Builders of mobile and stationary machines often run one high-pressure pump and several branches that need less pressure, such as clamps, brakes and pilot circuits. They need a hydraulic cartridge valve that screws into a manifold, holds one branch at a set pressure, and spills oil to tank when a load drives that branch higher. The pressure should stay steady whether the branch takes oil or pushes it back.

A fitter sets the valve with a hand key while watching a gauge, then locks it. No turn of the adjustment may release a part under pressure. If someone shuts the tank line, supply pressure can reach every port, and nothing may leak out or come loose. The oil is ordinary filtered mineral oil, and the outside sees rain and wash-down.

The cavity is given: a 7/8-14 UNF thread, then seal bores of 17.47 mm and 15.87 mm, centred 24 mm and 43 mm below the manifold face. The regulated port is at the bottom, supply lies between the bores, and tank lies above them. Mounting torque is 50 N m.

The maker is a precision turning shop. Its finest hob is module 0.3, and it can match parts by hand for one close fit only.

| Item | Target or limit |
|---|---|
| Yearly volume | 5,000 |
| Supply pressure | 350 bar |
| Flow, supplying or relieving | 25 L/min |
| Setting range | 20 to 200 bar |
| Setting change per turn | at most 40 bar |
| Outlet change from full supply to full relief | at most 25 bar |
| Oil lost to tank while holding pressure | at most 0.6 L/min |
| Oil temperature | -20 to 80 °C |
| Cavity depth | 50 mm |
| Height above manifold, any setting | at most 50 mm |
| Outline seen from above | within a 32 mm circle |

## Design

**1. What the pressure does to the valve**

Three loads follow from 350 bar (35 MPa):
- On the 17.47 mm bore it pushes the inner parts outward with 240 mm² × 35 = 8.4 kN.
- With the tank line shut it acts over the whole mounting thread: 388 mm² × 35 = 13.6 kN.
- It squeezes any thin tube that lies between the seals.

**2. A small pilot sets the pressure, not a large spring**

A 9 mm spool fits inside the cavity's bores with room for walls and seals. Its area is 63.6 mm².

The simple layout puts the setting spring straight on the spool. From 20 to 200 bar that spring's force rises by 63.6 × 18 = 1,145 N. If seven turns of 0.75 mm cover the range, its rate is 1,145 / 5.25 = 218 N/mm. Over 4 mm of spool travel the outlet would then shift by 218 × 4 / 63.6 = 13.7 MPa, or 137 bar. The limit is 25.

So I use a pilot. A 3 mm ball closes a 2 mm seat of 3.14 mm² and needs only 72 N at the top setting. Outlet oil reaches the ball through a 0.5 mm orifice in the spool. When the ball lifts, the drop across the orifice moves the spool against a soft 10.5 N/mm spring. The spring's share of the outlet change is 10.5 × 4 / 63.6 = 0.66 MPa, about 7 bar.

**3. One spool for both duties**

Two rows of four 3 mm holes in the spool work against two ring galleries in the sleeve.
- At rest, 2 mm of the lower holes is open. Four such segments give 20 mm², so 25 L/min passes at 21 m/s.
- After 2 mm of lift the supply is shut. After 2.3 mm the upper holes begin to open to tank.
- At the 4 mm stop, 1.7 mm of the upper holes is open.

The 0.3 mm overlap keeps supply from running straight to tank. Tolerances on edges and holes hold it between 0.13 and 0.43 mm.

**4. The sleeve floats**

Spool and sleeve are matched to 10 to 12 µm of play. Supply pressure around the sleeve shrinks its bore by 9 × 2 × 35 / 206,000 × 256 / (256 − 81) = 0.0045 mm. Little is left for bending.

One piece from thread to nose would save parts. But any misalignment between the thread and the seal bores beyond the lands' 0.03 mm radial play would then bend the tube, and mounting torque would strain it. I split it. The body takes the thread and torque. The sleeve screws onto the pilot seat, whose flange has 0.15 mm of end play between a ledge in the body and the cap's rim. It has 0.3 mm of room all round, so the sleeve follows the cavity.

The sleeve's tail pushes on the seat with up to 8.4 kN, plus about 5 kN from tightening. On the 44 mm² left between the O-ring's lead-in and the seat's notches, that is 305 MPa. The quenched core of 16MnCr5 yields above 590.

**5. The body's thin neck**

The O-ring undercut is 19.3 mm in diameter over a 16.2 mm bore, which leaves 86 mm². Mounting torque stretches it with about 18 kN (50 N m over 2.7 mm, at a friction of 0.1). With 13.6 kN added in full, the stress is 370 MPa. 42CrMo4, quenched and tempered, yields around 700.

**6. An adjuster that cannot come out**

Pressure on the adjuster's 14 mm seal bore can reach 154 mm² × 35 = 5.4 kN. A screw fitted from outside could be turned out under that load. Mine goes into the cap from inside. Its head stops outward on a shoulder in the cap and inward on a snap ring, seven turns apart.

The pilot spring sits in a 20.15 mm deep pocket in the adjuster. A solid screw beyond the spring would add about 20 mm to a valve that already stands 44 mm high at its lowest setting, and would break the 50 mm limit.

The spring's rate is 13.6 N/mm, so one turn changes the setting by 0.75 × 13.6 / 3.14 = 3.25 MPa, or about 33 bar. A 5 mm key turns the adjuster and holds it while the nut is locked. The serrated end is a finger grip with 36 teeth, cut with the module 0.3 hob.

**7. Making 5,000 a year**

Every made piece except the springs is turned from bar.
- **Body and lock nut:** sawn hexagon bar, turned and zinc plated. The 2.9 mm wide O-ring undercut is also the mounting thread's relief, and the body's seal bore has a lead-in 0.8 mm long.
- **Cap and adjuster:** 42CrMo4, turned and zinc plated. The cap's seal bore and thread are cut in one chucking. The adjuster's socket is broached and its serration hobbed.
- **Sleeve, spool and pilot seat:** 16MnCr5, turned, drilled, case hardened, then finished by honing, grinding or lapping. The sleeve's and seat's joining threads stay soft.
- **Ball holder:** free-cutting steel, turned and parted off.
- **Spool spring:** 1.1 mm DH wire, shot peened, because it moves at every change of load.
- **Pilot spring:** 1.2 mm wire with ground ends.

**8. Bought parts**

- The pilot ball, and a 150 micron screen that guards the orifice.
- A DIN 7993 B14 snap ring.
- NBR O-rings; those of 1.5 and 1.78 mm cord are squeezed by about a fifth.
- Split PTFE backup rings: one on each side of both sleeve seals, which see pressure from either side, and one behind the adjuster's seal.

**9. Assembly**

1. Wash the parts and match spool to sleeve.
2. Press the screen into the spool. Slide spool and spring into the sleeve.
3. Slip the body's O-ring into its undercut over a cone. Put the O-ring on the pilot seat and lower the seat into the body from above. Its 18.4 mm flange cannot pass the 16.2 mm bore.
4. Screw the sleeve on from below to 8 N m, against a dry locking patch. Pins in the tank ports hold the sleeve, and a peg key holds the seat.
5. Press the ball into its holder. Set the holder in the seat and the pilot spring on the holder.
6. Seal the adjuster, screw it into the cap from inside and snap in the stop ring.
7. Screw the cap into the body to 35 N m with a pin spanner. Run on the lock nut.
8. Fit the sleeve's seals over cones, test, set and lock at 8 N m.

**10. Check against the brief**

| Target | Verdict |
|---|---|
| 5,000 a year | not shown: bar-turned parts and coiled springs need no casting tools, but cycle times and machine hours, with 5,000 spools matched by hand, must be worked out |
| 350 bar, tank line shut | to be tested; worst stresses worked above are 370 MPa in the body and 305 MPa at the sleeve's tail |
| 25 L/min | to be tested; 20 mm² open to supply, 16.5 mm² to tank at the spool's stop |
| 20 to 200 bar | 200 met by calculation: about 239 bar; 20 not yet: about 14 as drawn, but length tolerances can add 0.23 mm, or 10 bar, so the pilot spring's greatest length must come down before release |
| 40 bar per turn | met: 33 |
| Outlet change 25 bar | to be tested; the spring gives 7, flow forces perhaps 12 more |
| Oil lost 0.6 L/min | to be tested; at the spool's stop the spring alone drives about 0.44 through the orifice |
| -20 to 80 °C | to be tested; NBR and PTFE suit it |
| Cavity | met: seals 24.1 and 43.1 mm deep, nose 47 mm deep |
| Mounting torque 50 N m | met by calculation: 370 MPa in the body's neck, pressure included |
| Adjustment releases nothing | met: the adjuster's head stops on the cap's shoulder |
| Rain and wash-down | to be tested; the body, cap, adjuster and nut are zinc plated |
| Height 50 mm | met: 44.1 at the lowest setting |
| 32 mm circle | met: 28.2 over the corners |

**Weak spots**

- The spool spring reaches about 1,090 MPa at the stop (8 × 80 N × 5.4 / (π × 1.1³) × 1.32). I estimate no margin there for unlimited life, so this stays open: a less stressed spring, with its wire, coils and pockets, must be worked out first, and frequent full relief then needs an endurance test.
- At low settings, flow force tries to shut the supply. I estimate 51 N at 30 L/min against 54 N of spring, so the valve has little to spare above the 25 L/min asked.
- Spool and sleeve must be replaced as a pair.
- At the lowest setting, about 2 mm of adjuster thread shows above the nut.

design.py (build123d, millimetres) builds the pieces and their assembly, and ends with product, the parts list, where each made piece names the folder of its shop programs. Its other words: bodies: what moves as one, the first standing still; joins: how the copies of a body hold; joints: a tree, each at 0 in the pose drawn; after: joints that move first; holds_by: the pair that keeps a setting, or hand, or load; flexible: thin and springy; stops: copies that meet at the end of a range; springs: their two ends; order: each copy with the way it comes from, and how far; show: about six seconds of the product at work; stands: false if it is held, hung or bolted down; mounted: what a wall, door or bench holds; comes_out: pulls right out; part_of: the larger machine; yearly: how many are made in a year; spec: the ratings, loads, sizes and flows of such a product; tolerances: datums, sizes and fits that matter, by piece.

FILE: design.py
"""Pilot-operated pressure reducing/relieving cartridge, size 10: 350 bar, 30 L/min, set from 14 to 207 bar.

Port 1 (outlet) is the nose, port 2 (supply) lies between the sleeve's seals, port 3 (tank) behind them.
Each piece is built along z with the nose toward -z. Outlines are (diameter, z) corners;
a groove is (root diameter, rim diameter, z, width, length of the slope before it, and of a ramp behind it).
"""
from math import asin, copysign, cos, degrees, radians, sin, sqrt, tan

from build123d import *


EDGE, ROOT_RADIUS, SEAM_W = 0.2, 0.5, 0.4
DRILL_POINT = 118

# Faces for the size 10 three-way cavity: 7/8-14 UNF, seal bores 15.87 and 17.47
MOUNT_D, MOUNT_PITCH, MOUNT_ALLOWANCE = 22.23, 1.814, 0.05  # class 2A lies under the basic size
NOSE_BORE, LAND_BORE, LAND_PLAY = 15.87, 17.47, 0.06
INSERTED = 47

# Inner threads: fine, on thin walls, so that 5 to 10 turns carry the load.
# Cap 35 N m, lock nut 8 N m, pilot seat 8 N m with a dry locking patch, the sleeve held by pins in its tank ports
CAP_THREAD, CAP_PITCH = 20, 1
SEAT_THREAD, SEAT_PITCH = 12, 0.75
ADJUST_THREAD, ADJUST_PITCH = 12, 0.75
THREAD_MOUTH = ADJUST_THREAD + 2 * EDGE

# O-rings, bore and cord
BODY_RING, NOSE_RING, LAND_RING = (19.18, 2.46), (12.42, 1.78), (14, 1.78)  # AS568-910, -014, -015
CAP_RING, SEAT_RING, ADJUSTER_RING = (18, 1.5), (9.5, 1.5), (11.5, 1.5)
OUTER_GLAND, INNER_GLAND, GLAND_W = 1.4, 1.2, 2.2  # radial room for cords of 1.78 and 1.5, and width
LEAD_IN, LEAD_IN_L = 1, 0.8  # on the diameter, and along: a seal bore starts wider than its ring
BACKUP_T, BACKUP_PLAY = 0.85, 0.05

# Travel
SPOOL_TRAVEL, SUPPLY_OPENING, OVERLAP = 4, 2, 0.3
PILOT_LIFT = 0.4  # passes all that the spool's orifice can feed
FLOAT = 0.15  # end play of sleeve and pilot seat, which pressure holds against the cap
TURNS_IN, TURNS_OUT = 2, 5  # from the setting as drawn, about 175 bar

# Body: z = 0 is the shoulder that seats on the manifold
HEX_AF, HEX_CORNERS, HEX_L, HEX_CHAMFER = 25.4, 28.2, 16.4, 0.5
SHOULDER_D, ROUND_D, BODY_TOP = 26.4, 24.6, 18.5
SKIRT_D, SKIRT_END, SKIRT_TOP, THREAD_START = 19.2, -13.4, -11.4, -10.2
UNDERCUT_D, UNDERCUT_W, UNDERCUT_SLOPE = 19.3, 2.9, 1.2
MOUTH_D, MOUTH_BORE = 18.2, 17.6
DRAIN_BORE, LEDGE, CAP_THREAD_END = 16.2, 2, 5
CAP_SEAL_BORE = 20.8
BODY_FRONT = [(SKIRT_D - EDGE, SKIRT_END), (SKIRT_D, SKIRT_END + EDGE), (SKIRT_D, SKIRT_TOP), (MOUNT_D, THREAD_START),
              (MOUNT_D, 0), (SHOULDER_D, 0), (HEX_CORNERS, HEX_CHAMFER)]
BODY_REAR = [(HEX_CORNERS, HEX_L - HEX_CHAMFER), (ROUND_D, HEX_L), (ROUND_D, BODY_TOP - EDGE / 2), (ROUND_D - EDGE, BODY_TOP)]
BODY_MOUTH = [(MOUTH_D, SKIRT_END), (MOUTH_BORE, SKIRT_END + 1), (MOUTH_BORE, SKIRT_TOP), (DRAIN_BORE, THREAD_START)]
BODY_BORE = [(DRAIN_BORE, LEDGE), (CAP_THREAD - CAP_PITCH, LEDGE), (CAP_THREAD - CAP_PITCH, CAP_THREAD_END),
             (CAP_THREAD, CAP_THREAD_END), (CAP_THREAD, BODY_TOP - GLAND_W - 2 * EDGE), (CAP_SEAL_BORE, BODY_TOP - GLAND_W),
             (CAP_SEAL_BORE, BODY_TOP - LEAD_IN_L), (CAP_SEAL_BORE + LEAD_IN, BODY_TOP)]
BODY_UNDERCUT = (UNDERCUT_D, MOUNT_D, -UNDERCUT_W, UNDERCUT_W, UNDERCUT_SLOPE)

# Sleeve: z = 0 is the nose
SEAT_Z = LEDGE + FLOAT
SLEEVE_L = INSERTED + SEAT_Z
BORE, NOSE_CHAMFER = 9, 0.6
NOSE_D, NOSE_L = NOSE_BORE - LAND_PLAY, 7.8
WAIST_D, STEP_D, STEP_Z = 15.4, 16, 15.9
LAND_D, LAND_START, LAND_END = LAND_BORE - LAND_PLAY, 19.2, 26.5
NECK_D, NECK_START = 15.8, 27.8
COLLAR_D, COLLAR_Z, COLLAR_T, COLLAR_FILLET = 17, 33.1, 0.9, 0.4
NOTCH_R, NOTCH_W, NOTCH_ARC = 10.6, 6, 25  # drain notches
NOSE_SEAL_Z, LAND_SEAL_Z, SEAL_GROOVE_W = 3.9, 22.9, 4
SPOOL_LEDGE, SEAT_THREAD_END, SEAT_SEAL_BORE = 36, 39, 12.4
TAIL_D, TAIL_ROOT = 15.6, 15  # the tail takes no case, but is quenched with the rest
SUPPLY_Z, TANK_Z, GALLERY_D, GALLERY_W = 13.3, 29.8, 11.6, 4.4  # galleries spread the oil all round the spool
PORT_D, PORTS, PORT_FIRST = 4, 2, 40  # cross holes, evenly spaced round each gallery
SLEEVE_FRONT = [(NOSE_D - NOSE_CHAMFER, 0), (NOSE_D, NOSE_CHAMFER), (NOSE_D, NOSE_L), (WAIST_D, NOSE_L + SEAM_W),
                (WAIST_D, STEP_Z - EDGE), (STEP_D, STEP_Z), (STEP_D, LAND_START - NOSE_CHAMFER), (LAND_D, LAND_START),
                (LAND_D, LAND_END), (NECK_D, NECK_START), (NECK_D, COLLAR_Z), (COLLAR_D, COLLAR_Z)]
SLEEVE_REAR = [(COLLAR_D, COLLAR_Z + COLLAR_T), (TAIL_ROOT, COLLAR_Z + COLLAR_T), (TAIL_ROOT, SPOOL_LEDGE - 0.5), (TAIL_D, SPOOL_LEDGE + 0.5),
               (TAIL_D, SLEEVE_L - EDGE / 2), (TAIL_D - EDGE, SLEEVE_L)]
SLEEVE_MOUTH = [(BORE + 2 * NOSE_CHAMFER, 0), (BORE, NOSE_CHAMFER)]
SLEEVE_BORE = [(BORE, SPOOL_LEDGE - 0.3), (BORE + 0.6, SPOOL_LEDGE), (SEAT_THREAD - SEAT_PITCH, SPOOL_LEDGE),
               (SEAT_THREAD - SEAT_PITCH, SEAT_THREAD_END), (SEAT_THREAD, SEAT_THREAD_END),
               (SEAT_THREAD, SLEEVE_L - GLAND_W - EDGE), (SEAT_SEAL_BORE, SLEEVE_L - GLAND_W),
               (SEAT_SEAL_BORE, SLEEVE_L - LEAD_IN_L), (SEAT_SEAL_BORE + LEAD_IN, SLEEVE_L)]
SEAL_GROOVES = [(bore - 2 * OUTER_GLAND, bore - LAND_PLAY, z - SEAL_GROOVE_W / 2, SEAL_GROOVE_W, 0)
                for bore, z in ((NOSE_BORE, NOSE_SEAL_Z), (LAND_BORE, LAND_SEAL_Z))]
NOSE_SEAM = (WAIST_D - 2 * EDGE, NOSE_D, NOSE_L, SEAM_W, 0)
GALLERIES = [(GALLERY_D, BORE, z - GALLERY_W / 2, GALLERY_W, 0) for z in (SUPPLY_Z, TANK_Z)]
SUPPLY_EDGE, TANK_EDGE = SUPPLY_Z + GALLERY_W / 2, TANK_Z - GALLERY_W / 2

# Spool: z = 0 is its open end. It is paired with its sleeve to 10 to 12 microns, of which full supply pressure takes 4
SPOOL_D, SPOOL_BAND, SPOOL_SETBACK = BORE - 0.01, [-0.001, 0.003], 5
SPOOL_LAND = SPOOL_LEDGE - SPOOL_SETBACK
SPOOL_FLANGE_D, SPOOL_L = 10.4, SPOOL_LAND + 1.5
PASSAGE_D, PASSAGE_L, ORIFICE_D = 6, 21, 0.5
POCKET_D, SPOOL_POCKET_L = 6.8, 8
METER_D, METER_HOLES = 3, 4
METER_ROWS = (SUPPLY_EDGE - SUPPLY_OPENING + METER_D / 2 - SPOOL_SETBACK, TANK_EDGE - SUPPLY_OPENING - OVERLAP - METER_D / 2 - SPOOL_SETBACK)
METERING = [(k * 360 / METER_HOLES, z) for z in METER_ROWS for k in range(METER_HOLES)]
SPOOL_OUTSIDE = [(SPOOL_D - 0.6, 0), (SPOOL_D, 0.3), (SPOOL_D, SPOOL_LAND), (SPOOL_FLANGE_D, SPOOL_LAND),
                 (SPOOL_FLANGE_D, SPOOL_L - EDGE), (SPOOL_FLANGE_D - 2 * EDGE, SPOOL_L)]
RELIEF_W, VENT_D = 1.6, 1  # the vent keeps the same pressure on both sides of the flange, so that it leaves either stop freely
VENT_Z = SPOOL_LAND - RELIEF_W / 2
SPOOL_ROOT, BALANCE_ROWS, BALANCE_PITCH, BALANCE_W = SPOOL_D - 2 * EDGE, (1.1, 25.5), 1.2, 0.5
BALANCE_GROOVES = [(SPOOL_ROOT, SPOOL_D, first + k * BALANCE_PITCH, BALANCE_W, 0)  # three on each land that holds a pressure drop
                   for first in BALANCE_ROWS for k in range(3)]
WAIST_W = METER_ROWS[1] - METER_ROWS[0] - METER_D - 2
SPOOL_RELIEFS = [(SPOOL_ROOT, SPOOL_D, z, width, 0)  # between the rows, where supply pressure shrinks the bore, and under the flange
                 for z, width in (((sum(METER_ROWS) - WAIST_W) / 2, WAIST_W), (SPOOL_LAND - RELIEF_W, RELIEF_W))]

# Screen: a cup with a thin rim, pressed in to a shoulder that the pilot flow holds it against
SCREEN_SEAT_D, SCREEN_GRIP, SCREEN_T, SCREEN_RIM, FUNNEL_D = 5, 0.2, 1.5, 0.3, 3.5
SCREEN_D, SCREEN_SHOULDER = SCREEN_SEAT_D + SCREEN_GRIP, PASSAGE_L + SCREEN_T
FUNNEL_APEX = SCREEN_SHOULDER + FUNNEL_D / 2 / tan(radians(DRILL_POINT / 2))
MESH_PITCH, MESH_HOLE = 1, 0.8

# Pilot seat: z = 0 is the underside of its flange
SEAT_FLANGE_D, SEAT_FLANGE_T = 18.4, 3
SEAT_NECK_L = SLEEVE_L - SPOOL_SETBACK - SPOOL_L - SPOOL_TRAVEL
SEAT_POCKET_L, SEAT_FLOOR, PILOT_D = 6.7, 0.6, 2
GUIDE_D, GUIDE_OUTER, GUIDE_TOP, GUIDE_RADIUS, GUIDE_CHAMFER = 5, 7.4, 8.4, 0.4, 0.3
DRAIN_W, DRAIN_R = 3, 8.7  # two notches, for the drain oil and a peg key
OUTFLOW_D, OUTFLOW_Z = 1.5, SEAT_FLANGE_T / 2  # from the ball to the notches, ahead of the holder's guided length
SEAT_OUTSIDE = [(SEAT_THREAD - 1, -SEAT_NECK_L), (SEAT_THREAD, 0.5 - SEAT_NECK_L), (SEAT_THREAD, 0), (SEAT_FLANGE_D - 2 * EDGE, 0), (SEAT_FLANGE_D, EDGE)]
SEAT_TOP = [(SEAT_FLANGE_D, SEAT_FLANGE_T - EDGE), (SEAT_FLANGE_D - 2 * EDGE, SEAT_FLANGE_T), (GUIDE_OUTER, SEAT_FLANGE_T),
            (GUIDE_OUTER, GUIDE_TOP - GUIDE_CHAMFER), (GUIDE_OUTER - 2 * GUIDE_CHAMFER, GUIDE_TOP)]
SEAT_GUIDE = [(PILOT_D, SEAT_FLOOR), (GUIDE_D, SEAT_FLOOR), (GUIDE_D, GUIDE_TOP - GUIDE_CHAMFER), (GUIDE_D + 2 * GUIDE_CHAMFER, GUIDE_TOP)]
SEAT_UNDERCUT = (SEAT_SEAL_BORE - 2 * INNER_GLAND, SEAT_THREAD, -GLAND_W, GLAND_W, 0.4)

# Ball holder: z = 0 is the centre of the ball, which is pressed home to within 0.05.
# Its stem is guided over 5.5, and its plate stays clear of the guide
BALL_D, BALL_GRIP = 3, 0.02
HOLDER_D, HOLDER_NOSE_D, HOLDER_NOSE, HOLDER_STEM = GUIDE_D - 0.05, 4.5, -0.5, 0.9
PLATE_D, PLATE_Z, HOLDER_TOP = 7.4, 7.1, 8.1
SPIGOT_D, SPIGOT_L = 4.8, 3
BALL_POCKET_APEX = BALL_D / 2 / sin(radians(DRILL_POINT / 2))
HOLDER_OUTSIDE = [(HOLDER_NOSE_D - 2 * EDGE, HOLDER_NOSE), (HOLDER_NOSE_D, HOLDER_NOSE + EDGE), (HOLDER_NOSE_D, HOLDER_STEM - 2 * EDGE),
                  (HOLDER_D, HOLDER_STEM), (HOLDER_D, PLATE_Z), (PLATE_D, PLATE_Z),
                  (PLATE_D, HOLDER_TOP), (SPIGOT_D, HOLDER_TOP), (SPIGOT_D, HOLDER_TOP + SPIGOT_L)]

# Stop ring, DIN 7993 B14: it stops the adjuster in the cap, clear of the pilot seat
SEAL_BORE, STOP_WIRE, STOP_GAP = 14, 1, 5
STOP_Z = SEAT_Z + SEAT_FLANGE_T + 1.5 * STOP_WIRE

# Adjuster: z = 0 is its inner end
HEAD_D, HEAD_L, HEAD_CHAMFER = SEAL_BORE - 0.08, 5, STOP_WIRE / 2  # the chamfer holds the stop ring in its groove
ADJUSTER_Z = STOP_Z + STOP_WIRE / sqrt(2) - HEAD_CHAMFER - (SEAL_BORE - HEAD_D) / 2 + TURNS_IN * ADJUST_PITCH
ADJUSTER_POCKET_D = 7.8
ADJUSTER_MOUTH_D, ADJUSTER_MOUTH_APEX, MOUTH_CHAMFER = GUIDE_OUTER + 1, 12, 0.4  # room for guide and plate to float
ADJUST_THREAD_END, STEM_D = 21.8, 9.6
SOCKET_AF, SOCKET_L, SOCKET_DRILL, SOCKET_APEX, SOCKET_MOUTH = 5.05, 4.5, 5.2, 7, 6  # for a 5 mm key, which sets it and holds it while the nut is locked
SPLINE_START, ADJUSTER_L, SPLINE_CHAMFER = 25.4, 32, 0.4
SPLINE_TEETH, SPLINE_MODULE, SPLINE_SHIFT = 36, 0.3, -0.65
SPLINE_D = SPLINE_MODULE * (SPLINE_TEETH + 2 + 2 * SPLINE_SHIFT)
SPLINE_ROOT, SPLINE_GAP_ROOT, SPLINE_GAP_TIP = SPLINE_D - 4.5 * SPLINE_MODULE, 0.3, 0.65
ADJUSTER_OUTSIDE = [(HEAD_D - 2 * HEAD_CHAMFER, 0), (HEAD_D, HEAD_CHAMFER), (HEAD_D, HEAD_L - EDGE), (HEAD_D - 2 * EDGE, HEAD_L), (ADJUST_THREAD, HEAD_L),
                    (ADJUST_THREAD, ADJUST_THREAD_END - 1), (STEM_D, ADJUST_THREAD_END), (STEM_D, SPLINE_START),
                    (SPLINE_D, SPLINE_START + 0.7), (SPLINE_D, ADJUSTER_L - 2 * SPLINE_CHAMFER), (SPLINE_D - 2 * SPLINE_CHAMFER, ADJUSTER_L)]
ADJUSTER_GROOVE = (SEAL_BORE - 2 * INNER_GLAND, HEAD_D, 1, GLAND_W + BACKUP_T, 0)
ADJUSTER_RELIEF = (ADJUST_THREAD - 1.1, ADJUST_THREAD, HEAD_L, 2 * ADJUST_PITCH, 0)

# Cap: z = 0 is the underside of its flange
CAP_TOP, CAP_SEAM_Z = 3.4, 1.3
PIN_D, PIN_L, PIN_CIRCLE, PINS = 3, 2.4, 17, 4  # for a pin spanner, under the lock nut
CAP_NOSE_D, CAP_RIM, CAP_THREAD_START = 18.6, SEAT_Z + SEAT_FLANGE_T - BODY_TOP, -12.5
CAP_SHOULDER = ADJUSTER_Z + HEAD_L + TURNS_OUT * ADJUST_PITCH - BODY_TOP  # keeps the adjuster in
CAP_FRONT = [(CAP_NOSE_D - 2 * EDGE, CAP_RIM), (CAP_NOSE_D, CAP_RIM + EDGE), (CAP_NOSE_D, CAP_THREAD_START), (CAP_THREAD, CAP_THREAD_START + 0.7),
             (CAP_THREAD, 0), (ROUND_D - EDGE, 0), (ROUND_D, EDGE / 2)]
CAP_REAR = [(ROUND_D, CAP_TOP - EDGE), (ROUND_D - 2 * EDGE, CAP_TOP)]
CAP_BORE = [(SEAL_BORE + LEAD_IN, CAP_RIM), (SEAL_BORE, CAP_RIM + LEAD_IN_L), (SEAL_BORE, CAP_SHOULDER), (THREAD_MOUTH, CAP_SHOULDER),
            (ADJUST_THREAD, CAP_SHOULDER + EDGE), (ADJUST_THREAD, CAP_TOP - EDGE), (THREAD_MOUTH, CAP_TOP)]
CAP_UNDERCUT = (CAP_SEAL_BORE - 2 * INNER_GLAND, CAP_THREAD, -GLAND_W, GLAND_W, 0.4)
CAP_SEAM = (ROUND_D - 2 * EDGE, ROUND_D, CAP_SEAM_Z, SEAM_W, 0)
STOP_GROOVE = (SEAL_BORE + STOP_WIRE, SEAL_BORE, STOP_Z - BODY_TOP - STOP_WIRE / 2, STOP_WIRE, 0, LEAD_IN_L)  # its ramp lets the O-ring pass

# Lock nut: z = 0 is the face that bears on the cap
NUT_AF, NUT_CORNERS, NUT_HEX_TOP, NUT_CHAMFER = 20, 22.2, 4.1, 0.5
BOSS_D, NUT_L = 14.6, 10.1
NUT_FRONT = [(NUT_AF - 2 * EDGE, 0), (NUT_CORNERS, NUT_CHAMFER)]
NUT_REAR = [(NUT_CORNERS, NUT_HEX_TOP - NUT_CHAMFER), (NUT_AF - 2 * EDGE, NUT_HEX_TOP), (BOSS_D, NUT_HEX_TOP), (BOSS_D, NUT_L - EDGE), (BOSS_D - 2 * EDGE, NUT_L)]
NUT_BORE = [(THREAD_MOUTH, 0), (ADJUST_THREAD, EDGE), (ADJUST_THREAD, NUT_L - EDGE), (THREAD_MOUTH, NUT_L)]

# Places along the valve, from the body's shoulder
SPOOL_Z = SPOOL_SETBACK - INSERTED
SPOOL_SPRING_Z = SPOOL_Z + SPOOL_L - SPOOL_POCKET_L
BALL_Z = SEAT_Z + SEAT_FLOOR + sqrt(BALL_D ** 2 - PILOT_D ** 2) / 2
PILOT_SPRING_Z = BALL_Z + HOLDER_TOP
NUT_Z = BODY_TOP + CAP_TOP

# Spool spring: 38 N at rest, 54 N against the 51 N of flow force at 30 L/min from 350 to 14 bar, and 59 N (9.3 bar) as the supply shuts.
# It works at every change of load, so it is of DH wire and shot peened.
# Pilot spring: 1 to 72 N on the ball, which seats on a circle of 2 mm. Together they set 14 to 240 bar.
# Its ends are ground, and it may be 0.3 shorter but no longer, which keeps the lowest setting and leaves over 207 bar
SPOOL_SPRING = dict(wire=1.1, outer=6.5, active_coils=9, free_length=22.3, fitted_length=SPOOL_POCKET_L + SPOOL_TRAVEL + SEAT_POCKET_L)
PILOT_SPRING = dict(wire=1.2, outer=7.4, active_coils=6.5, free_length=20.3, fitted_length=16.5)
ADJUSTER_POCKET_L = PILOT_SPRING_Z + PILOT_SPRING["fitted_length"] - ADJUSTER_Z

UP = (Align.CENTER, Align.CENTER, Align.MIN)


def outline(corners, mode=Mode.ADD):
    Polygon(*[(d / 2, z) for d, z in corners], align=None, mode=mode)


def groove(root, rim, z, width, slope, ramp=0):
    outline([(rim, z - slope), (root, z), (root, z + width), (rim, z + width + ramp)], Mode.SUBTRACT)


def corner(section, d, z):
    return section.vertices().sort_by_distance((d / 2, z, 0))[0]


def drilled(d, start, apex):
    outline([(0, start), (d, start), (d, apex - copysign(d / 2 / tan(radians(DRILL_POINT / 2)), apex - start)), (0, apex)], Mode.SUBTRACT)


def countersink(d, z, way):
    outline([(0, z), (d, z), (0, z + way * d / 2)], Mode.SUBTRACT)


def radial(angle, z):
    """A plane on the axis that looks outward."""
    return Plane((0, 0, z), z_dir=(cos(radians(angle)), sin(radians(angle)), 0))


def make_body():
    with BuildPart() as body:
        with BuildSketch(Plane.XZ) as section:
            outline(BODY_FRONT + BODY_REAR + (BODY_MOUTH + BODY_BORE)[::-1])
            groove(*BODY_UNDERCUT)
            fillet(corner(section, BODY_UNDERCUT[0], 0), ROOT_RADIUS)
        revolve(axis=Axis.Z)
        with BuildSketch():
            RegularPolygon(HEX_AF / 2, 6, major_radius=False)
        extrude(amount=BODY_TOP, both=True, mode=Mode.INTERSECT)
    return body.part


def make_sleeve():
    with BuildPart() as sleeve:
        with BuildSketch(Plane.XZ) as section:
            outline(SLEEVE_FRONT + SLEEVE_REAR + (SLEEVE_MOUTH + SLEEVE_BORE)[::-1])
            fillet(corner(section, NECK_D, COLLAR_Z), COLLAR_FILLET)
            for sizes in [*SEAL_GROOVES, NOSE_SEAM, *GALLERIES]:
                groove(*sizes)
        revolve(axis=Axis.Z)
        with BuildSketch(Plane.XY.offset(COLLAR_Z - COLLAR_FILLET)):
            for middle in (90, 270):
                SlotArc(Edge.make_circle(NOTCH_R, Plane.XY, middle - NOTCH_ARC / 2, middle + NOTCH_ARC / 2), NOTCH_W)
        extrude(amount=COLLAR_T + COLLAR_FILLET, mode=Mode.SUBTRACT)
        with BuildSketch(*[radial(PORT_FIRST + k * 360 / PORTS, z) for z in (SUPPLY_Z, TANK_Z) for k in range(PORTS)]):
            Circle(PORT_D / 2)
        extrude(amount=LAND_D, mode=Mode.SUBTRACT)
    return sleeve.part


def make_spool():
    with BuildPart() as spool:
        with BuildSketch(Plane.XZ):
            outline([(0, 0), *SPOOL_OUTSIDE, (0, SPOOL_L)])
            drilled(FUNNEL_D, 0, FUNNEL_APEX)
            for sizes in BALANCE_GROOVES + SPOOL_RELIEFS:
                groove(*sizes)
        revolve(axis=Axis.Z)
        with Locations(-Plane.XY):
            CounterBoreHole(SCREEN_SEAT_D / 2, PASSAGE_D / 2, PASSAGE_L, SCREEN_SHOULDER)
        with Locations((0, 0, SPOOL_L)):
            CounterBoreHole(ORIFICE_D / 2, POCKET_D / 2, SPOOL_POCKET_L)
        with BuildSketch(*[radial(*place) for place in METERING]):
            Circle(METER_D / 2)
        with BuildSketch(radial(0, VENT_Z)):
            Circle(VENT_D / 2)
        extrude(amount=SPOOL_D, mode=Mode.SUBTRACT)
    return spool.part


def make_pilot_seat():
    with BuildPart() as seat:
        with BuildSketch(Plane.XZ) as section:
            outline([(PILOT_D, -SEAT_NECK_L), *SEAT_OUTSIDE, *SEAT_TOP, *SEAT_GUIDE[::-1]])
            groove(*SEAT_UNDERCUT)
            fillet(corner(section, SEAT_UNDERCUT[0], 0), ROOT_RADIUS)
            fillet([corner(section, GUIDE_D, SEAT_FLOOR), corner(section, GUIDE_OUTER, SEAT_FLANGE_T)], GUIDE_RADIUS)
        revolve(axis=Axis.Z)
        with Locations((0, 0, -SEAT_NECK_L)):
            Cylinder(POCKET_D / 2, SEAT_POCKET_L, align=UP, mode=Mode.SUBTRACT)
        with BuildSketch():
            with PolarLocations(DRAIN_R + DRAIN_W / 2, 2):
                SlotCenterToCenter(DRAIN_W, DRAIN_W)
        extrude(amount=SEAT_FLANGE_T, mode=Mode.SUBTRACT)
        with BuildSketch(radial(0, OUTFLOW_Z)):
            Circle(OUTFLOW_D / 2)
        extrude(amount=SEAT_FLANGE_D, both=True, mode=Mode.SUBTRACT)
    return seat.part


def make_ball_holder():
    with BuildPart() as holder:
        with BuildSketch(Plane.XZ):
            outline([(0, HOLDER_NOSE), *HOLDER_OUTSIDE, (0, HOLDER_TOP + SPIGOT_L)])
            drilled(BALL_D - BALL_GRIP, HOLDER_NOSE, BALL_POCKET_APEX)
        revolve(axis=Axis.Z)
    return holder.part


def make_adjuster():
    gap_side = [(SPLINE_ROOT / 2, SPLINE_GAP_ROOT / 2), (SPLINE_D / 2, SPLINE_GAP_TIP / 2)]
    with BuildPart() as adjuster:
        with BuildSketch(Plane.XZ):
            outline([(0, 0), *ADJUSTER_OUTSIDE, (0, ADJUSTER_L)])
            groove(*ADJUSTER_GROOVE)
            groove(*ADJUSTER_RELIEF)
            drilled(ADJUSTER_MOUTH_D, 0, ADJUSTER_MOUTH_APEX)
            countersink(ADJUSTER_MOUTH_D + 2 * MOUTH_CHAMFER, 0, 1)
            drilled(SOCKET_DRILL, ADJUSTER_L, ADJUSTER_L - SOCKET_APEX)
            countersink(SOCKET_MOUTH, ADJUSTER_L, -1)
        revolve(axis=Axis.Z)
        with BuildSketch(Plane.XY.offset(ADJUSTER_L)):
            RegularPolygon(SOCKET_AF / 2, 6, major_radius=False)
        extrude(amount=-SOCKET_L, mode=Mode.SUBTRACT)
        Cylinder(ADJUSTER_POCKET_D / 2, ADJUSTER_POCKET_L, align=UP, mode=Mode.SUBTRACT)
        with BuildSketch(Plane.XY.offset(ADJUSTER_L)):
            with PolarLocations(0, SPLINE_TEETH, start_angle=180 / SPLINE_TEETH):
                Polygon(*[(x, -y) for x, y in gap_side], *gap_side[::-1], align=None)
        extrude(amount=SPLINE_START - ADJUSTER_L, mode=Mode.SUBTRACT)
    return adjuster.part


def make_cap():
    with BuildPart() as cap:
        with BuildSketch(Plane.XZ) as section:
            outline(CAP_FRONT + CAP_REAR + CAP_BORE[::-1])
            for sizes in (CAP_UNDERCUT, CAP_SEAM, STOP_GROOVE):
                groove(*sizes)
            fillet(corner(section, CAP_UNDERCUT[0], 0), ROOT_RADIUS)
        revolve(axis=Axis.Z)
        with Locations((0, 0, CAP_TOP)), PolarLocations(PIN_CIRCLE / 2, PINS):
            Hole(PIN_D / 2, PIN_L)
    return cap.part


def make_lock_nut():
    with BuildPart() as nut:
        with BuildSketch(Plane.XZ):
            outline(NUT_FRONT + NUT_REAR + NUT_BORE[::-1])
        revolve(axis=Axis.Z)
        with BuildSketch():
            RegularPolygon(NUT_AF / 2, 6, major_radius=False)
        extrude(amount=NUT_L, mode=Mode.INTERSECT)
    return nut.part


def make_spring(sizes):
    with BuildPart() as spring:
        with BuildSketch():
            Circle(sizes["outer"] / 2)
            Circle(sizes["outer"] / 2 - sizes["wire"], mode=Mode.SUBTRACT)
        extrude(amount=sizes["fitted_length"])
    return spring.part


def make_spool_spring():
    return make_spring(SPOOL_SPRING)


def make_pilot_spring():
    return make_spring(PILOT_SPRING)


def make_screen():
    with BuildPart() as screen:
        Cylinder(SCREEN_D / 2, SCREEN_T, align=UP)
        fillet(screen.edges().sort_by(Axis.Z)[-1], SCREEN_RIM)
        Cylinder(SCREEN_D / 2 - SCREEN_RIM, SCREEN_T - SCREEN_RIM, align=UP, mode=Mode.SUBTRACT)
        with GridLocations(MESH_PITCH, MESH_PITCH, 3, 3):
            Box(MESH_HOLE, MESH_HOLE, SCREEN_T, align=UP, mode=Mode.SUBTRACT)
    return screen.part


def make_stop_ring():
    gap = degrees(2 * asin(STOP_GAP / SEAL_BORE))
    with BuildPart() as ring:
        Torus(SEAL_BORE / 2, STOP_WIRE / 2, major_angle=360 - gap, rotation=(0, 0, gap / 2), align=None)
    return ring.part


def make_ball():
    with BuildPart() as ball:
        Sphere(BALL_D / 2)
    return ball.part


def make_o_ring(bore, cord):
    with BuildPart() as ring:
        Torus((bore + cord) / 2, cord / 2)
    return ring.part


def make_backup_ring(bore, gland):
    with BuildPart() as ring:
        Cylinder(bore / 2, BACKUP_T)
        Hole(bore / 2 - gland)
        with Locations((-bore / 2, 0, 0)):
            Box(4 * gland, 0.1, 4 * BACKUP_T, rotation=(60, 0, 0), mode=Mode.SUBTRACT)  # scarf cut
    return ring.part


def on_axis(z):
    return [0, z, HEX_AF / 2]


def at(z):
    return Location(on_axis(z), (-90, 0, 0))


if __name__ == "__main__":
    backup_offset = (SEAL_GROOVE_W - BACKUP_T) / 2 - BACKUP_PLAY
    head_groove = ADJUSTER_Z + ADJUSTER_GROOVE[2]
    nose_backup, land_backup = make_backup_ring(NOSE_BORE, OUTER_GLAND), make_backup_ring(LAND_BORE, OUTER_GLAND)
    assembly = Compound(children=[
        at(0) * make_body(),  # Body-1
        at(-INSERTED) * make_sleeve(),  # Sleeve-1
        at(SPOOL_Z) * make_spool(),  # Spool-1
        at(SPOOL_Z + PASSAGE_L) * make_screen(),  # Screen-1
        at(SPOOL_SPRING_Z) * make_spool_spring(),  # Spool spring-1
        at(SEAT_Z) * make_pilot_seat(),  # Pilot seat-1
        at(BALL_Z) * make_ball(),  # Pilot ball-1
        at(BALL_Z) * make_ball_holder(),  # Ball holder-1
        at(PILOT_SPRING_Z) * make_pilot_spring(),  # Pilot spring-1
        at(BODY_TOP) * make_cap(),  # Cap-1
        at(ADJUSTER_Z) * make_adjuster(),  # Adjuster-1
        at(STOP_Z) * make_stop_ring(),  # Stop ring-1
        at(NUT_Z) * make_lock_nut(),  # Lock nut-1
        at(-UNDERCUT_W / 2) * make_o_ring(*BODY_RING),  # Body O-ring-1
        at(NOSE_SEAL_Z - INSERTED) * make_o_ring(*NOSE_RING),  # Nose O-ring-1
        at(LAND_SEAL_Z - INSERTED) * make_o_ring(*LAND_RING),  # Land O-ring-1
        at(SEAT_Z - GLAND_W / 2) * make_o_ring(*SEAT_RING),  # Seat O-ring-1
        at(BODY_TOP - GLAND_W / 2) * make_o_ring(*CAP_RING),  # Cap O-ring-1
        at(head_groove + GLAND_W / 2) * make_o_ring(*ADJUSTER_RING),  # Adjuster O-ring-1
        at(head_groove + GLAND_W + BACKUP_T / 2) * make_backup_ring(SEAL_BORE, INNER_GLAND),  # Adjuster backup ring-1
        *[at(NOSE_SEAL_Z - INSERTED + side * backup_offset) * nose_backup for side in (1, -1)],  # Nose backup ring
        *[at(LAND_SEAL_Z - INSERTED + side * backup_offset) * land_backup for side in (1, -1)],  # Land backup ring
    ])

NOSEWARD, OUTWARD = [0, -1, 0], [0, 1, 0]
OUTLET, CENTRED = on_axis(1 - INSERTED), SUPPLY_OPENING + OVERLAP / 2
NUT_SLACK = 360 * (TURNS_IN + 0.5)
NUT_OFF = 360 * round(1 + (ADJUSTER_Z + ADJUSTER_L - NUT_Z) / ADJUST_PITCH)


def thread(male, d, pitch, start, end):
    return {"male": male, "d": d, "pitch": pitch, "from": [0, 0, start], "to": [0, 0, end]}


def made(folder, material, finish, *threads):
    return {"folder": folder, "material": material, "finish": finish, "threads": list(threads)}


def o_ring(bore, cord):
    return {"bought": f"ORING {bore}x{cord}", "material": "rubber NBR", "finish": "black rubber"}


def backup_ring(bore, gland):
    return {"bought": f"split PTFE backup ring {bore - 2 * gland:.2f} x {bore} x {BACKUP_T}", "material": "PTFE",
            "finish": "#b4b6b6 plastic", "flexible": True}


def port(z):
    return list((at(-INSERTED) * radial(PORT_FIRST, z).location * Pos(0, 0, WAIST_D / 2 - 0.7)).position)


def sized(d, z, size, **more):
    return {"at": [0, d / 2, z], "size": size, "ra": 0.8, **more}


def placed(d, z, within):
    return {"at": [0, d / 2, z], "place": within}


def gland(sizes):
    return sized(sizes[0], sizes[2] + sizes[3] / 2, "h9")


def lands(sizes, size):
    """The faces on both sides of a seal groove."""
    return [sized(sizes[1], z, size, position=0.02) for z in (sizes[2] - EDGE, sizes[2] + sizes[3] + EDGE)]


def drawing(datums, *features):
    return {"general": "ISO 2768-mK", "datums": [[0, d / 2, z] for d, z in datums], "features": list(features)}


def put(copy, way, travel):
    return {"put": [copy], "from": way, "travel": travel}


product = {
    "name": "Hydraulic pressure reducing/relieving cartridge valve, size 10",
    "yearly": 5000,
    "pieces": {
        "Body": made("body", "alloy steel 42CrMo4", "zinc steel", thread(True, MOUNT_D, MOUNT_PITCH, SKIRT_TOP, -UNDERCUT_W),
                     thread(False, CAP_THREAD, CAP_PITCH, CAP_THREAD_END, BODY_TOP - GLAND_W)),
        "Sleeve": made("sleeve", "case-hardening steel 16MnCr5", "bright steel", thread(False, SEAT_THREAD, SEAT_PITCH, SEAT_THREAD_END, SLEEVE_L - GLAND_W)),
        "Spool": made("spool", "case-hardening steel 16MnCr5", "steel"),
        "Pilot seat": made("pilot_seat", "case-hardening steel 16MnCr5", "steel", thread(True, SEAT_THREAD, SEAT_PITCH, -SEAT_NECK_L, -GLAND_W)),
        "Ball holder": made("ball_holder", "free-cutting steel 11SMnPb30", "steel"),
        "Cap": made("cap", "alloy steel 42CrMo4", "zinc steel", thread(True, CAP_THREAD, CAP_PITCH, CAP_THREAD_START, -GLAND_W),
                    thread(False, ADJUST_THREAD, ADJUST_PITCH, CAP_SHOULDER, CAP_TOP)),
        "Adjuster": made("adjuster", "alloy steel 42CrMo4", "zinc steel", thread(True, ADJUST_THREAD, ADJUST_PITCH, HEAD_L + 2 * ADJUST_PITCH, ADJUST_THREAD_END)),
        "Lock nut": made("lock_nut", "free-cutting steel 11SMnPb30", "zinc steel", thread(False, ADJUST_THREAD, ADJUST_PITCH, 0, NUT_L)),
        "Spool spring": made("spool_spring", "spring steel", "steel"),
        "Pilot spring": made("pilot_spring", "spring steel", "steel"),
        "Pilot ball": {"bought": f"BALL {BALL_D}"},
        "Screen": {"bought": f"rimmed wire mesh filter cup {SCREEN_SEAT_D} x {SCREEN_T}, 150 micron", "material": "stainless steel 304",
                   "finish": "stainless steel", "flexible": True},
        "Stop ring": {"bought": "round wire snap ring DIN 7993 B14, in a bore 14, wire 1", "material": "spring steel",
                      "finish": "steel, oiled", "grams": 0.24, "flexible": True},
        "Body O-ring": o_ring(*BODY_RING), "Nose O-ring": o_ring(*NOSE_RING), "Land O-ring": o_ring(*LAND_RING),
        "Seat O-ring": o_ring(*SEAT_RING), "Cap O-ring": o_ring(*CAP_RING), "Adjuster O-ring": o_ring(*ADJUSTER_RING),
        "Nose backup ring": backup_ring(NOSE_BORE, OUTER_GLAND), "Land backup ring": backup_ring(LAND_BORE, OUTER_GLAND),
        "Adjuster backup ring": backup_ring(SEAL_BORE, INNER_GLAND),
    },
    "bodies": {"frame": ["Body-1"], "spool": ["Spool-1", "Screen-1"], "poppet": ["Ball holder-1", "Pilot ball-1"],
               "adjuster": ["Adjuster-1", "Adjuster O-ring-1", "Adjuster backup ring-1"], "nut": ["Lock nut-1"]},
    "joins": [["Pilot ball-1", "Ball holder-1", "press"], ["Screen-1", "Spool-1", "press"]],
    "joints": [
        {"name": "spool", "type": "slide", "on": "frame", "moves": "spool", "at": on_axis(SPOOL_Z), "axis": OUTWARD, "range": [0, SPOOL_TRAVEL], "holds_by": "load"},
        {"name": "pilot", "type": "slide", "on": "frame", "moves": "poppet", "at": on_axis(BALL_Z), "axis": OUTWARD, "range": [0, PILOT_LIFT], "holds_by": "load"},
        {"name": "adjust", "type": "screw", "on": "frame", "moves": "adjuster", "at": on_axis(BODY_TOP), "axis": NOSEWARD, "pitch": ADJUST_PITCH,
         "range": [-360 * TURNS_OUT, 360 * TURNS_IN], "after": {"lock": NUT_SLACK}, "holds_by": ["Lock nut-1", "Cap-1"]},
        {"name": "lock", "type": "screw", "on": "adjuster", "moves": "nut", "at": on_axis(NUT_Z), "axis": OUTWARD, "pitch": ADJUST_PITCH,
         "range": [0, NUT_OFF], "comes_out": True},
    ],
    "stops": [{"joint": "spool", "at": 0, "between": ["Spool-1", "Sleeve-1"]},
              {"joint": "spool", "at": SPOOL_TRAVEL, "between": ["Spool-1", "Pilot seat-1"]},
              {"joint": "pilot", "at": 0, "between": ["Pilot ball-1", "Pilot seat-1"]},
              {"joint": "adjust", "at": 360 * TURNS_IN, "between": ["Adjuster-1", "Stop ring-1"]},
              {"joint": "adjust", "at": -360 * TURNS_OUT, "between": ["Adjuster-1", "Cap-1"]},
              {"joint": "lock", "at": 0, "between": ["Lock nut-1", "Cap-1"]}],
    "springs": [{"copy": "Spool spring-1", "from": ["spool", on_axis(SPOOL_SPRING_Z)], "to": ["frame", on_axis(SPOOL_SPRING_Z + SPOOL_SPRING["fitted_length"])]},
                {"copy": "Pilot spring-1", "from": ["poppet", on_axis(PILOT_SPRING_Z)], "to": ["adjuster", on_axis(ADJUSTER_Z + ADJUSTER_POCKET_L)]}],
    "order": [
        {"group": "spool", "steps": [{"put": ["Spool-1"]}, put("Screen-1", NOSEWARD, 25)]},
        {"group": "sleeve", "steps": [{"put": ["Sleeve-1"]}, put("@spool", OUTWARD, 46), put("Spool spring-1", OUTWARD, 22)]},
        {"group": "seat", "steps": [{"put": ["Pilot seat-1"]}, put("Seat O-ring-1", NOSEWARD, 10)]},
        {"group": "poppet", "steps": [{"put": ["Ball holder-1"]}, put("Pilot ball-1", NOSEWARD, 5)]},
        {"group": "adjuster", "steps": [{"put": ["Adjuster-1"]}, put("Adjuster backup ring-1", NOSEWARD, 6), put("Adjuster O-ring-1", NOSEWARD, 5)]},
        {"group": "cap", "steps": [{"put": ["Cap-1"]}, put("Cap O-ring-1", NOSEWARD, 15), put("@adjuster", NOSEWARD, 38), put("Stop ring-1", NOSEWARD, 4)]},
        {"put": ["Body-1"]}, put("Body O-ring-1", NOSEWARD, 15), put("@seat", OUTWARD, 27), put("@sleeve", NOSEWARD, 20),
        put("@poppet", OUTWARD, 20), put("Pilot spring-1", OUTWARD, 15), put("@cap", OUTWARD, 22), put("Lock nut-1", OUTWARD, 23),
        put("Land backup ring-1", NOSEWARD, 27), put("Land O-ring-1", NOSEWARD, 26), put("Land backup ring-2", NOSEWARD, 24),
        put("Nose backup ring-1", NOSEWARD, 8), put("Nose O-ring-1", NOSEWARD, 7), put("Nose backup ring-2", NOSEWARD, 5),
    ],
    "show": [{"move": {"lock": NUT_SLACK}, "seconds": 1}, {"move": {"adjust": -360 * TURNS_OUT}, "seconds": 1.5},
             {"move": {"adjust": 0}, "seconds": 1.2}, {"move": {"lock": 0}, "seconds": 0.8},
             {"move": {"pilot": PILOT_LIFT, "spool": SPOOL_TRAVEL}, "seconds": 0.8}, {"move": {"pilot": 0, "spool": 0}, "seconds": 0.7}],
    "tolerances": {
        # The two gallery edges and the two rows of holes keep the overlap between 0.13 and 0.43
        "Sleeve": drawing([(NOSE_D - 2, 0), (BORE, NOSE_SEAL_Z)],
                          *[sized(BORE, z, [0, 0.004], ra=0.2) for z in (NOSE_SEAL_Z, LAND_SEAL_Z, COLLAR_Z)],
                          *[placed(BORE + 1, z, 0.03) for z in (SUPPLY_EDGE, TANK_EDGE)],
                          *[face for sizes in SEAL_GROOVES for face in (gland(sizes), *lands(sizes, "h7"))],
                          sized(SEAT_SEAL_BORE, SLEEVE_L - 1.5, "H9")),
        "Spool": drawing([(SPOOL_FLANGE_D - 0.5, SPOOL_LAND), (SPOOL_D, PASSAGE_L + 1)],
                         *[sized(SPOOL_D, sizes[2] - EDGE, SPOOL_BAND, ra=0.2) for sizes in BALANCE_GROOVES + SPOOL_RELIEFS],
                         *[{"at": list(radial(*place).from_local_coords((0, 0, PASSAGE_D / 2 + 1))), "d": METER_D, "size": "H10", "position": 0.07}
                           for place in METERING],
                         sized(SCREEN_SEAT_D, PASSAGE_L + SCREEN_T / 2, "H10", ra=3.2)),
        "Pilot seat": drawing([(SEAT_FLANGE_D - 2, SEAT_FLANGE_T), (GUIDE_D, GUIDE_TOP - 1)],
                              placed(SEAT_FLANGE_D - 2, 0, 0.03), placed(PILOT_D + 0.5, SEAT_FLOOR, 0.05), gland(SEAT_UNDERCUT),
                              sized(GUIDE_D, GUIDE_TOP - 1, "H7", ra=0.4), sized(PILOT_D, 0, "H9", position=0.02)),
        "Ball holder": drawing([(PLATE_D - 1, HOLDER_TOP), (HOLDER_D, PLATE_Z - 1)],
                               sized(HOLDER_D, PLATE_Z - 1, "h8"), sized(BALL_D - BALL_GRIP, 0, "H7", position=0.02)),
        "Adjuster": drawing([(HEAD_D - 1, HEAD_L)], *lands(ADJUSTER_GROOVE, "h8"), gland(ADJUSTER_GROOVE), placed(1, ADJUSTER_POCKET_L, 0.05)),
        "Cap": drawing([(ROUND_D - 2, 0), (SEAL_BORE, CAP_SHOULDER - 1)],
                       placed(CAP_NOSE_D - 2, CAP_RIM, 0.03), placed(SEAL_BORE - 0.5, CAP_SHOULDER, 0.05),
                       sized(SEAL_BORE, CAP_SHOULDER - 1, "H8", ra=0.4), gland(CAP_UNDERCUT)),
        "Body": drawing([(ROUND_D - 2, BODY_TOP)], placed(DRAIN_BORE + 2, LEDGE, 0.03), sized(CAP_SEAL_BORE, BODY_TOP - 1.5, "H9"),
                        sized(UNDERCUT_D, -UNDERCUT_W / 2, "h11", ra=1.6)),
    },
    "stands": False, "mounted": ["Body-1"], "part_of": "hydraulic manifold",
    "spec": {
        "size": [HEX_CORNERS, INSERTED + ADJUSTER_Z + ADJUSTER_L, HEX_AF], "grams": 170, "celsius": [-30, 100],
        # The body's thread and seat are those of any size 10 cavity; the sleeve's lands need the deeper, three-way one
        "mates": [["Body-1", "cartridge 10"], ["Sleeve-1", "three-way cavity, bores 15.87 and 17.47"]],
        "work": [{"drive": "spool", "by": "fluid", "out": "spool", "travel": SPOOL_TRAVEL},
                 {"drive": "adjust", "by": "hand", "out": "adjust", "travel": 360 * (TURNS_IN + TURNS_OUT)}],
        # Supply and tank each have two opposite holes of this bore
        "flows": [{"of": "mineral oil", "bar": 350, "in": port(SUPPLY_Z), "out": OUTLET, "open": {"spool": 0}, "shut": {"spool": CENTRED}, "bore": PORT_D},
                  {"of": "mineral oil", "bar": 350, "in": OUTLET, "out": port(TANK_Z), "open": {"spool": SPOOL_TRAVEL}, "shut": {"spool": CENTRED}, "bore": PORT_D},
                  {"of": "mineral oil", "bar": 350, "in": OUTLET, "out": [(TAIL_D + MOUTH_BORE) / 4, SKIRT_TOP, HEX_AF / 2],
                   "open": {"pilot": PILOT_LIFT}, "shut": {"pilot": 0}, "bore": ORIFICE_D}],
        # The thrust is that of 350 bar on the upper land, and the spool's share of it reaches the pilot seat through the oil
        # The lock nut takes its torque only where it meets the cap
        "loads": [*[{"in": copy, "bar": 350} for copy in ("Sleeve-1", "Spool-1", "Body-1", "Cap-1", "Adjuster-1")],
                  {"on": "Sleeve-1", "newtons": 8400, "way": OUTWARD, "at": on_axis(-INSERTED)}, {"joint": "lock", "newton_metres": 8}],
    },
}
